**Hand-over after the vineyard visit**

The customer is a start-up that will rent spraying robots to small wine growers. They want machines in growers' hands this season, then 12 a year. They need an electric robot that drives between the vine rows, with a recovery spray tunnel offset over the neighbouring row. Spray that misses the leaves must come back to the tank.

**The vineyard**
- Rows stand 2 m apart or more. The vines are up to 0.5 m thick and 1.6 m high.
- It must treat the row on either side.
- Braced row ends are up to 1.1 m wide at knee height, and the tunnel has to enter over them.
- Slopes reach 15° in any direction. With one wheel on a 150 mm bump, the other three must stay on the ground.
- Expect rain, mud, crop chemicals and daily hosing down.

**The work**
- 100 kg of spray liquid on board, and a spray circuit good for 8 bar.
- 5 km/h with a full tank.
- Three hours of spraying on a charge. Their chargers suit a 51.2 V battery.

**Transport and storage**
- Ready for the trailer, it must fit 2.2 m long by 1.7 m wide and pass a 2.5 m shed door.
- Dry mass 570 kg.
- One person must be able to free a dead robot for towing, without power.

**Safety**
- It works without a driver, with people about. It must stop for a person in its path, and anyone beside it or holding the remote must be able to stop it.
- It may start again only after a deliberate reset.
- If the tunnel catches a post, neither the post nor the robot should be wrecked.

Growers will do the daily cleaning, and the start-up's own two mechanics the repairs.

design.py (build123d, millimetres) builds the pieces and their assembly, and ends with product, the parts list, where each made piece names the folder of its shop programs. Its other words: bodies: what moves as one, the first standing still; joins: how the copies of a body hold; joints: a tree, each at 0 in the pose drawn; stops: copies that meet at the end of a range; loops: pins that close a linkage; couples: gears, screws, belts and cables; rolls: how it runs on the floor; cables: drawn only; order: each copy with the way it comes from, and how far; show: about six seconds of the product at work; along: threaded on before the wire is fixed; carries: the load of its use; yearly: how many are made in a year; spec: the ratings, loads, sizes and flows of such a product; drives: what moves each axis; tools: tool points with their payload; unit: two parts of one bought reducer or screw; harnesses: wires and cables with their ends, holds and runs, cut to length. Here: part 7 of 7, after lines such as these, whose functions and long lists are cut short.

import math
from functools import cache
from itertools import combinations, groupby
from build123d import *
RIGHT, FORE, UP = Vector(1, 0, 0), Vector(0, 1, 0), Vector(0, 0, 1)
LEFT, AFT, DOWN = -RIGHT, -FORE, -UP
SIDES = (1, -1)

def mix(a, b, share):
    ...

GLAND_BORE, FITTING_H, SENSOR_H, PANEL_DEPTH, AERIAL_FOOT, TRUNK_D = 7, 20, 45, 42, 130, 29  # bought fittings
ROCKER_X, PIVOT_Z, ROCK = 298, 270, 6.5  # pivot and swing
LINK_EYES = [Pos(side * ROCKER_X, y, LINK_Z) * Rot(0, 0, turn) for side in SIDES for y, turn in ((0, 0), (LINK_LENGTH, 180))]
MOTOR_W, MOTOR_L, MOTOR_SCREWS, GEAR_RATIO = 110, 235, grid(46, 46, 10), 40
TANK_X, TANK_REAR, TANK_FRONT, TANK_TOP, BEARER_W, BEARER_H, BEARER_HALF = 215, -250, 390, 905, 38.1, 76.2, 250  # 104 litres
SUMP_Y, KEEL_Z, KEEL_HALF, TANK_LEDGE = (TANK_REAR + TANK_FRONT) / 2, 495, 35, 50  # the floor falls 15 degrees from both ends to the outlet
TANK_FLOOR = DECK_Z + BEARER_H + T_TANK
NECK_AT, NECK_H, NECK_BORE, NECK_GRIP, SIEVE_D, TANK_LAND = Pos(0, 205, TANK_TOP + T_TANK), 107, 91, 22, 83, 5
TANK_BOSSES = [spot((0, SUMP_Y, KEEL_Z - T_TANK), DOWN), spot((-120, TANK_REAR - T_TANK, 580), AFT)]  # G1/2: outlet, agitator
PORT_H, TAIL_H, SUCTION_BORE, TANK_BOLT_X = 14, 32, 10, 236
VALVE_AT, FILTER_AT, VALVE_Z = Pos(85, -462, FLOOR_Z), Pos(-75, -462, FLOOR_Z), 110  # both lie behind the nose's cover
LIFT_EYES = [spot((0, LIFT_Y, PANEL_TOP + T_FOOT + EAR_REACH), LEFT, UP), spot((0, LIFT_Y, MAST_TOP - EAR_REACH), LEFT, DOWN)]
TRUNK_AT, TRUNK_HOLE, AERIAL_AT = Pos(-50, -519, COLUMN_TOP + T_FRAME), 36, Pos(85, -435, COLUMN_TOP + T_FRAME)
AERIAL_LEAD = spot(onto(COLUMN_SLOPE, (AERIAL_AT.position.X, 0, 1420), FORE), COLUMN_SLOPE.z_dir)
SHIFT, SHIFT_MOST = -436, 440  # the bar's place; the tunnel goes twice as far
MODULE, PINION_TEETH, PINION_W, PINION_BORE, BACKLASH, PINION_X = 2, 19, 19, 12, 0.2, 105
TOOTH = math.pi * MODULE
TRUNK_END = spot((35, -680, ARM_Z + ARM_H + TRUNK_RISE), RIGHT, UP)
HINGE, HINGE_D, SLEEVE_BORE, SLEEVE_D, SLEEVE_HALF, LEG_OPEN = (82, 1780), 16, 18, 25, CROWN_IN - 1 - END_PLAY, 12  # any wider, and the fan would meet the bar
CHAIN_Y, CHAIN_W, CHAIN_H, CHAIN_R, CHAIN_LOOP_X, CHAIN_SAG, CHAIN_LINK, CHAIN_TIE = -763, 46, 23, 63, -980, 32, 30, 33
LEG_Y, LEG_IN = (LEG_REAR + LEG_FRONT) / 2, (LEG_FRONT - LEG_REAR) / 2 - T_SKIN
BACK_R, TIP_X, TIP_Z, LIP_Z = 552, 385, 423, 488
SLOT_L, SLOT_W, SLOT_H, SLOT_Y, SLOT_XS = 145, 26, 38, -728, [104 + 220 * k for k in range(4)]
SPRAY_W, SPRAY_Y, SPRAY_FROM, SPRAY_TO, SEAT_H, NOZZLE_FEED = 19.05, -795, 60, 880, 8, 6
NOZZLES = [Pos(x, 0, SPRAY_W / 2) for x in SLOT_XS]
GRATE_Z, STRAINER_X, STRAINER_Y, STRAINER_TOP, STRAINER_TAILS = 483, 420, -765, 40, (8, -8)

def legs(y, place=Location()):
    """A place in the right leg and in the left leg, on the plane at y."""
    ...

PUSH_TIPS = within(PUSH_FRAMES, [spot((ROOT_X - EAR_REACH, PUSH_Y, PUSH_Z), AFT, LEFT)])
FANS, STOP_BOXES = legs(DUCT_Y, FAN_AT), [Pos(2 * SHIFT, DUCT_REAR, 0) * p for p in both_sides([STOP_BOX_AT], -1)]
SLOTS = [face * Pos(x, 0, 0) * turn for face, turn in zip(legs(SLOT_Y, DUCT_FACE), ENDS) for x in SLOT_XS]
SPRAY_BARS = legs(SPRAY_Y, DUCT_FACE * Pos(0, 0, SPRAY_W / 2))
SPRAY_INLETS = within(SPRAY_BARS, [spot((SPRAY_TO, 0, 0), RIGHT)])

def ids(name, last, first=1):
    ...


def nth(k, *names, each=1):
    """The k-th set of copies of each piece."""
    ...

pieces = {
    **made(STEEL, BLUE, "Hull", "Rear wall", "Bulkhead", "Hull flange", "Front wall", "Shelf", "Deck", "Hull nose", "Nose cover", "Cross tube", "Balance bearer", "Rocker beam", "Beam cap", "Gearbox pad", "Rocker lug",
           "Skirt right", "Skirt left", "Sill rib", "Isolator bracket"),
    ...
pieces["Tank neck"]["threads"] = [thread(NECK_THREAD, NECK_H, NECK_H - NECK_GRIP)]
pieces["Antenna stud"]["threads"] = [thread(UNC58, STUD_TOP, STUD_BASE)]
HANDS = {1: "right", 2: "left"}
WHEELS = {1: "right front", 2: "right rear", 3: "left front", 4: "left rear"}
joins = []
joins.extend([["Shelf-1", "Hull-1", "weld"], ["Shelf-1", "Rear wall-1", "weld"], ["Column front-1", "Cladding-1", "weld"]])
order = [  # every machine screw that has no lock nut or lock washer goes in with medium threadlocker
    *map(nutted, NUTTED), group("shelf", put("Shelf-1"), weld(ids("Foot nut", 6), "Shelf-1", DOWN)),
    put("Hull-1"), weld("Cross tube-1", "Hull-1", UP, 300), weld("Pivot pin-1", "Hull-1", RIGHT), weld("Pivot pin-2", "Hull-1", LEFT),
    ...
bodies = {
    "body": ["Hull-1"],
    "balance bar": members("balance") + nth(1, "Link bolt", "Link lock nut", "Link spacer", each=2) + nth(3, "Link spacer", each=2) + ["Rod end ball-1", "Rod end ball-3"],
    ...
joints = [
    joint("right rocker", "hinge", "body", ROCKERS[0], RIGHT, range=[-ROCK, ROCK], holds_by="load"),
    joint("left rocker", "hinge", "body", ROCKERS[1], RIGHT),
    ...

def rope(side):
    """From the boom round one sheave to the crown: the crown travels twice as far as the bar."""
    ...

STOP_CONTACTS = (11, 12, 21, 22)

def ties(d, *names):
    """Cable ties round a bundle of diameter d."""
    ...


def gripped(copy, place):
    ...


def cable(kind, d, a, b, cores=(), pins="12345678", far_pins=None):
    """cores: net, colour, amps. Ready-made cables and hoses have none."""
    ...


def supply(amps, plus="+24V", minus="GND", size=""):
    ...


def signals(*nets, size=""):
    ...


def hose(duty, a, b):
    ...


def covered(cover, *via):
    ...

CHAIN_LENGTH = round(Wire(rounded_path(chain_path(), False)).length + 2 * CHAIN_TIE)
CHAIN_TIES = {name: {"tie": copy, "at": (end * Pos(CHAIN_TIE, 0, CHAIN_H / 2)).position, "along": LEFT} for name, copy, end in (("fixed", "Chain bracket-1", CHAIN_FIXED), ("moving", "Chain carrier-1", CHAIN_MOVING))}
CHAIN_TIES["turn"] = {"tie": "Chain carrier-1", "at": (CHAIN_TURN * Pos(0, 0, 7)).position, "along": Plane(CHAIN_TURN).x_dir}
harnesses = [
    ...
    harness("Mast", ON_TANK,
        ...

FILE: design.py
            {**ties(7, "up2", "up3"), **ties(11, "up1", "rear"), **ties(6, "g1", "g2", "g3"), **ties(26, "c1", "c2"), **ties(4, "b1", "b2"), **CHAIN_TIES,
             "top": gripped("Trunk grommet-1", TRUNK_AT), "arm": gripped("Trunk grommet-2", TRUNK_END)},
            [["gnss1", 350, "up1"], ["gnss2", 365, "up1"], ["radio", 380, "up1"], ["fans", 475, [-70, 470, 805], [-215, 430, 830], "up3", 261, "up2", 261, "up1"],
             covered("spiral", "up1", 165, [-200, -290, 830], "rear", 425, [-50, -340, 860], [-50, -470, 970], "c1"),
             ["tunnel", 215, "c1"], ["shift", 240, "c1"], ["lamp1", 235, "c1"], ["lamp2", 255, "c1"], ["pump1", 500, [-70, -462, 900], "c1"], ["pump2", 525, [42, -466, 760], [40, -470, 900], "c1"],
             covered("braid", "c1", 161, "c2", 400, "top"), ["c2", 330, [-10, -505, 1340], [70, -500, 1405], AERIAL_LEAD.position + LEFT * 3, "aerial"],
             covered("conduit 29", "top", 800, [-130, -515, 1880], [-150, -620, 2050], "arm"), ["arm", 310, [200, -685, 2005], "motor"],
             covered("sleeve", "arm", 230, "g1"), ["g1", 115, "antenna1"], ["g1", 295, [355, -797, 1928], "b1", 160, "light1"],
             covered("sleeve", "arm", 235, [95, -740, 2012], "g3", 200, "g2"), ["g2", 115, "antenna2"], ["g2", 295, [-355, -797, 1928], "b2", 160, "light2"],
             covered("ties", "arm", 345, [125, -722, 1990], [60, CHAIN_Y, 1957], "fixed"),
             {"via": ["fixed", CHAIN_LENGTH, "moving"], "chain": True},
             ["moving", 245, [2 * SHIFT + 160, -710, 1828], "feed"], ["moving", 295, [2 * SHIFT + 180, -700, 1830], "return"],
             ["moving", 60, "turn"], ["turn", 160, [2 * SHIFT + 158, -698, 1815], "bus"], ["turn", 145, [2 * SHIFT + 155, -698, 1800], "power"]],
            [*[cable("coax RG316", 2.8, a, b) for a, b in (("gnss1", "antenna1"), ("gnss2", "antenna2"), ("radio", "aerial"))], hose("pressure", "pump1", "feed"), hose("return", "pump2", "return"),
             *[cable("2x0.25 robot cable", 3.6, f"lamp{k}", f"light{k}", supply(0.1, f"LAMP{k}"), "13") for k in HANDS],
             cable("6x0.25 screened robot cable", 7.5, "shift", "motor", supply(4.2, "SHIFT+", "SHIFT-", " 1 mm2") + signals("SHIFT_5V", "SHIFT_0V", "SHIFT_CLOCK", "SHIFT_DATA")),
             cable("6x0.25 twisted robot cable", 5.7, "tunnel", "bus", signals("CAN_H", "CAN_L", *[f"TUNNEL_{contact}" for contact in STOP_CONTACTS])),
             cable("4x1 robot cable", 7, "fans", "power", [*supply(7.5, "FAN1+", "FAN1-"), ("FAN2+", "white", 7.5), ("FAN2-", "black", 7.5)])]),
]

product = {
    "name": "Electric vineyard robot with recovery spray tunnel",
    "yearly": 12,
    "pieces": pieces, "bodies": bodies, "joins": joins, "joints": joints, "order": order, "harnesses": harnesses,
    "stops": [*[{"joint": "right rocker", "at": end * ROCK, "between": ["Rocker beam-1", f"Buffer-{k}"]} for k, end in enumerate(SIDES, 1)],
              *[{"joint": f"{hand} leg", "at": 0, "between": [f"Root tube-{k}", "Crown beam-1"]} for k, hand in HANDS.items()]],
    "loops": [*[{"between": [f"{hand} link", f"{hand} rocker"], "type": "ball", "at": LINK_EYES[2 * k - 1].position, "axis": UP} for k, hand in HANDS.items()],
              *[{"between": [f"{hand} push rod", f"{hand} leg"], "at": PUSH_TIPS[k - 1].position, "axis": FORE} for k, hand in HANDS.items()],
              {"between": ["lift rod", "mast"], "at": LIFT_EYES[1].position, "axis": RIGHT}],
    "couples": [*[{"follows": f"{name} rotor", "drive": f"{name} wheel", "ratio": GEAR_RATIO, "between": nth(k, "Worm", "Worm wheel"), "unit": True} for k, name in WHEELS.items()],
                {"follows": "pinion", "drive": "shift", "ratio": 360 / (TOOTH * PINION_TEETH), "between": ["Pinion-1", "Rack-1"]},
                {"follows": "carriage", "drive": "shift", "ratio": 1, "cable": True}],
    "cables": [rope(side) for side in SIDES],
    "drives": [*[{"joint": f"{name} wheel", "by": nth(k, "Drive motor", "Drive rotor"), "rated": 150, "peak": 300, "speed": 450, "brake": True} for k, name in WHEELS.items()],
               {"joint": "lift", "by": ["Lift actuator-1", "Lift rod-1"], "rated": 3000, "peak": 3600, "speed": 15, "brake": True},
               {"joint": "shift", "by": ["Shift motor-1", "Shift shaft-1"], "rated": 1400, "peak": 2000, "speed": 25, "brake": True},
               *[{"joint": f"{hand} leg", "by": nth(k, "Leg actuator", "Leg rod"), "rated": 300, "peak": 360, "speed": 1.6, "brake": True} for k, hand in HANDS.items()],  # wide open, where the lever is shortest
               *[{"joint": f"{hand} fan", "by": nth(k, "Fan", "Fan rotor"), "rated": 0.7, "peak": 1.2, "speed": 24000} for k, hand in HANDS.items()]],
    "rolls": {"along": FORE, "wheels": [[f"{name} wheel", f"Tyre-{k}"] for k, name in WHEELS.items()]},
    "tools": [{"on": "Tank floor-1", "at": [0, SUMP_Y, (mix(KEEL_Z, TANK_FLOOR, 0.5) + TANK_TOP) / 2], "payload_kg": 100},
              *[{"on": f"Grate-{k}", "at": place.position, "payload_kg": 2.5} for k, place in enumerate(legs(LEG_Y, Pos(STRAINER_X, 0, (TIP_Z + LIP_Z) / 2)), 1)]],
    "carries": [{"on": ids("Tank bearer", 2), "newtons": 1000}],
    "show": [{"move": {"lift": 180, "right leg": LEG_OPEN, "left leg": LEG_OPEN}, "seconds": 1},
             {"move": {"shift": 150}, "seconds": 0.8},
             {"move": {"shift": 0, "roll": 400}, "seconds": 1},
             {"move": {"lift": 0, "right leg": 0, "left leg": 0}, "seconds": 0.8},
             {"move": {"roll": 1400, "right fan": 2160, "left fan": 2160}, "seconds": 2.4, "steady": True}],
    "spec": {"grams": 570000, "volts": 51.2,
             "flows": [{"of": "water", "bar": 0, "in": (NECK_AT * Pos(0, 0, 20)).position, "out": (TANK_BOSSES[0] * Pos(0, 0, PORT_H + TAIL_H - 2)).position, "bore": 9},
                       {"of": "water", "bar": 0, "in": (VALVE_AT * Pos(0, 35, VALVE_Z)).position, "out": (VALVE_AT * Pos(0, 0, -10)).position, "open": {"drain valve": 90}, "shut": {"drain valve": -90}, "bore": 9},
                       {"of": "water", "bar": 8, "in": (SPRAY_INLETS[0] * Pos(0, 0, PORT_H + FITTING_H - 2)).position, "out": (SPRAY_BARS[0] * NOZZLES[0] * Pos(0, 0, SEAT_H + 5)).position, "bore": 4},
                       {"of": "air", "bar": 0, "in": (FANS[0] * Pos(0, 0, -10)).position, "out": (SLOTS[0] * Pos(0, 0, SLOT_H - 3)).position, "bore": 10}]},
}
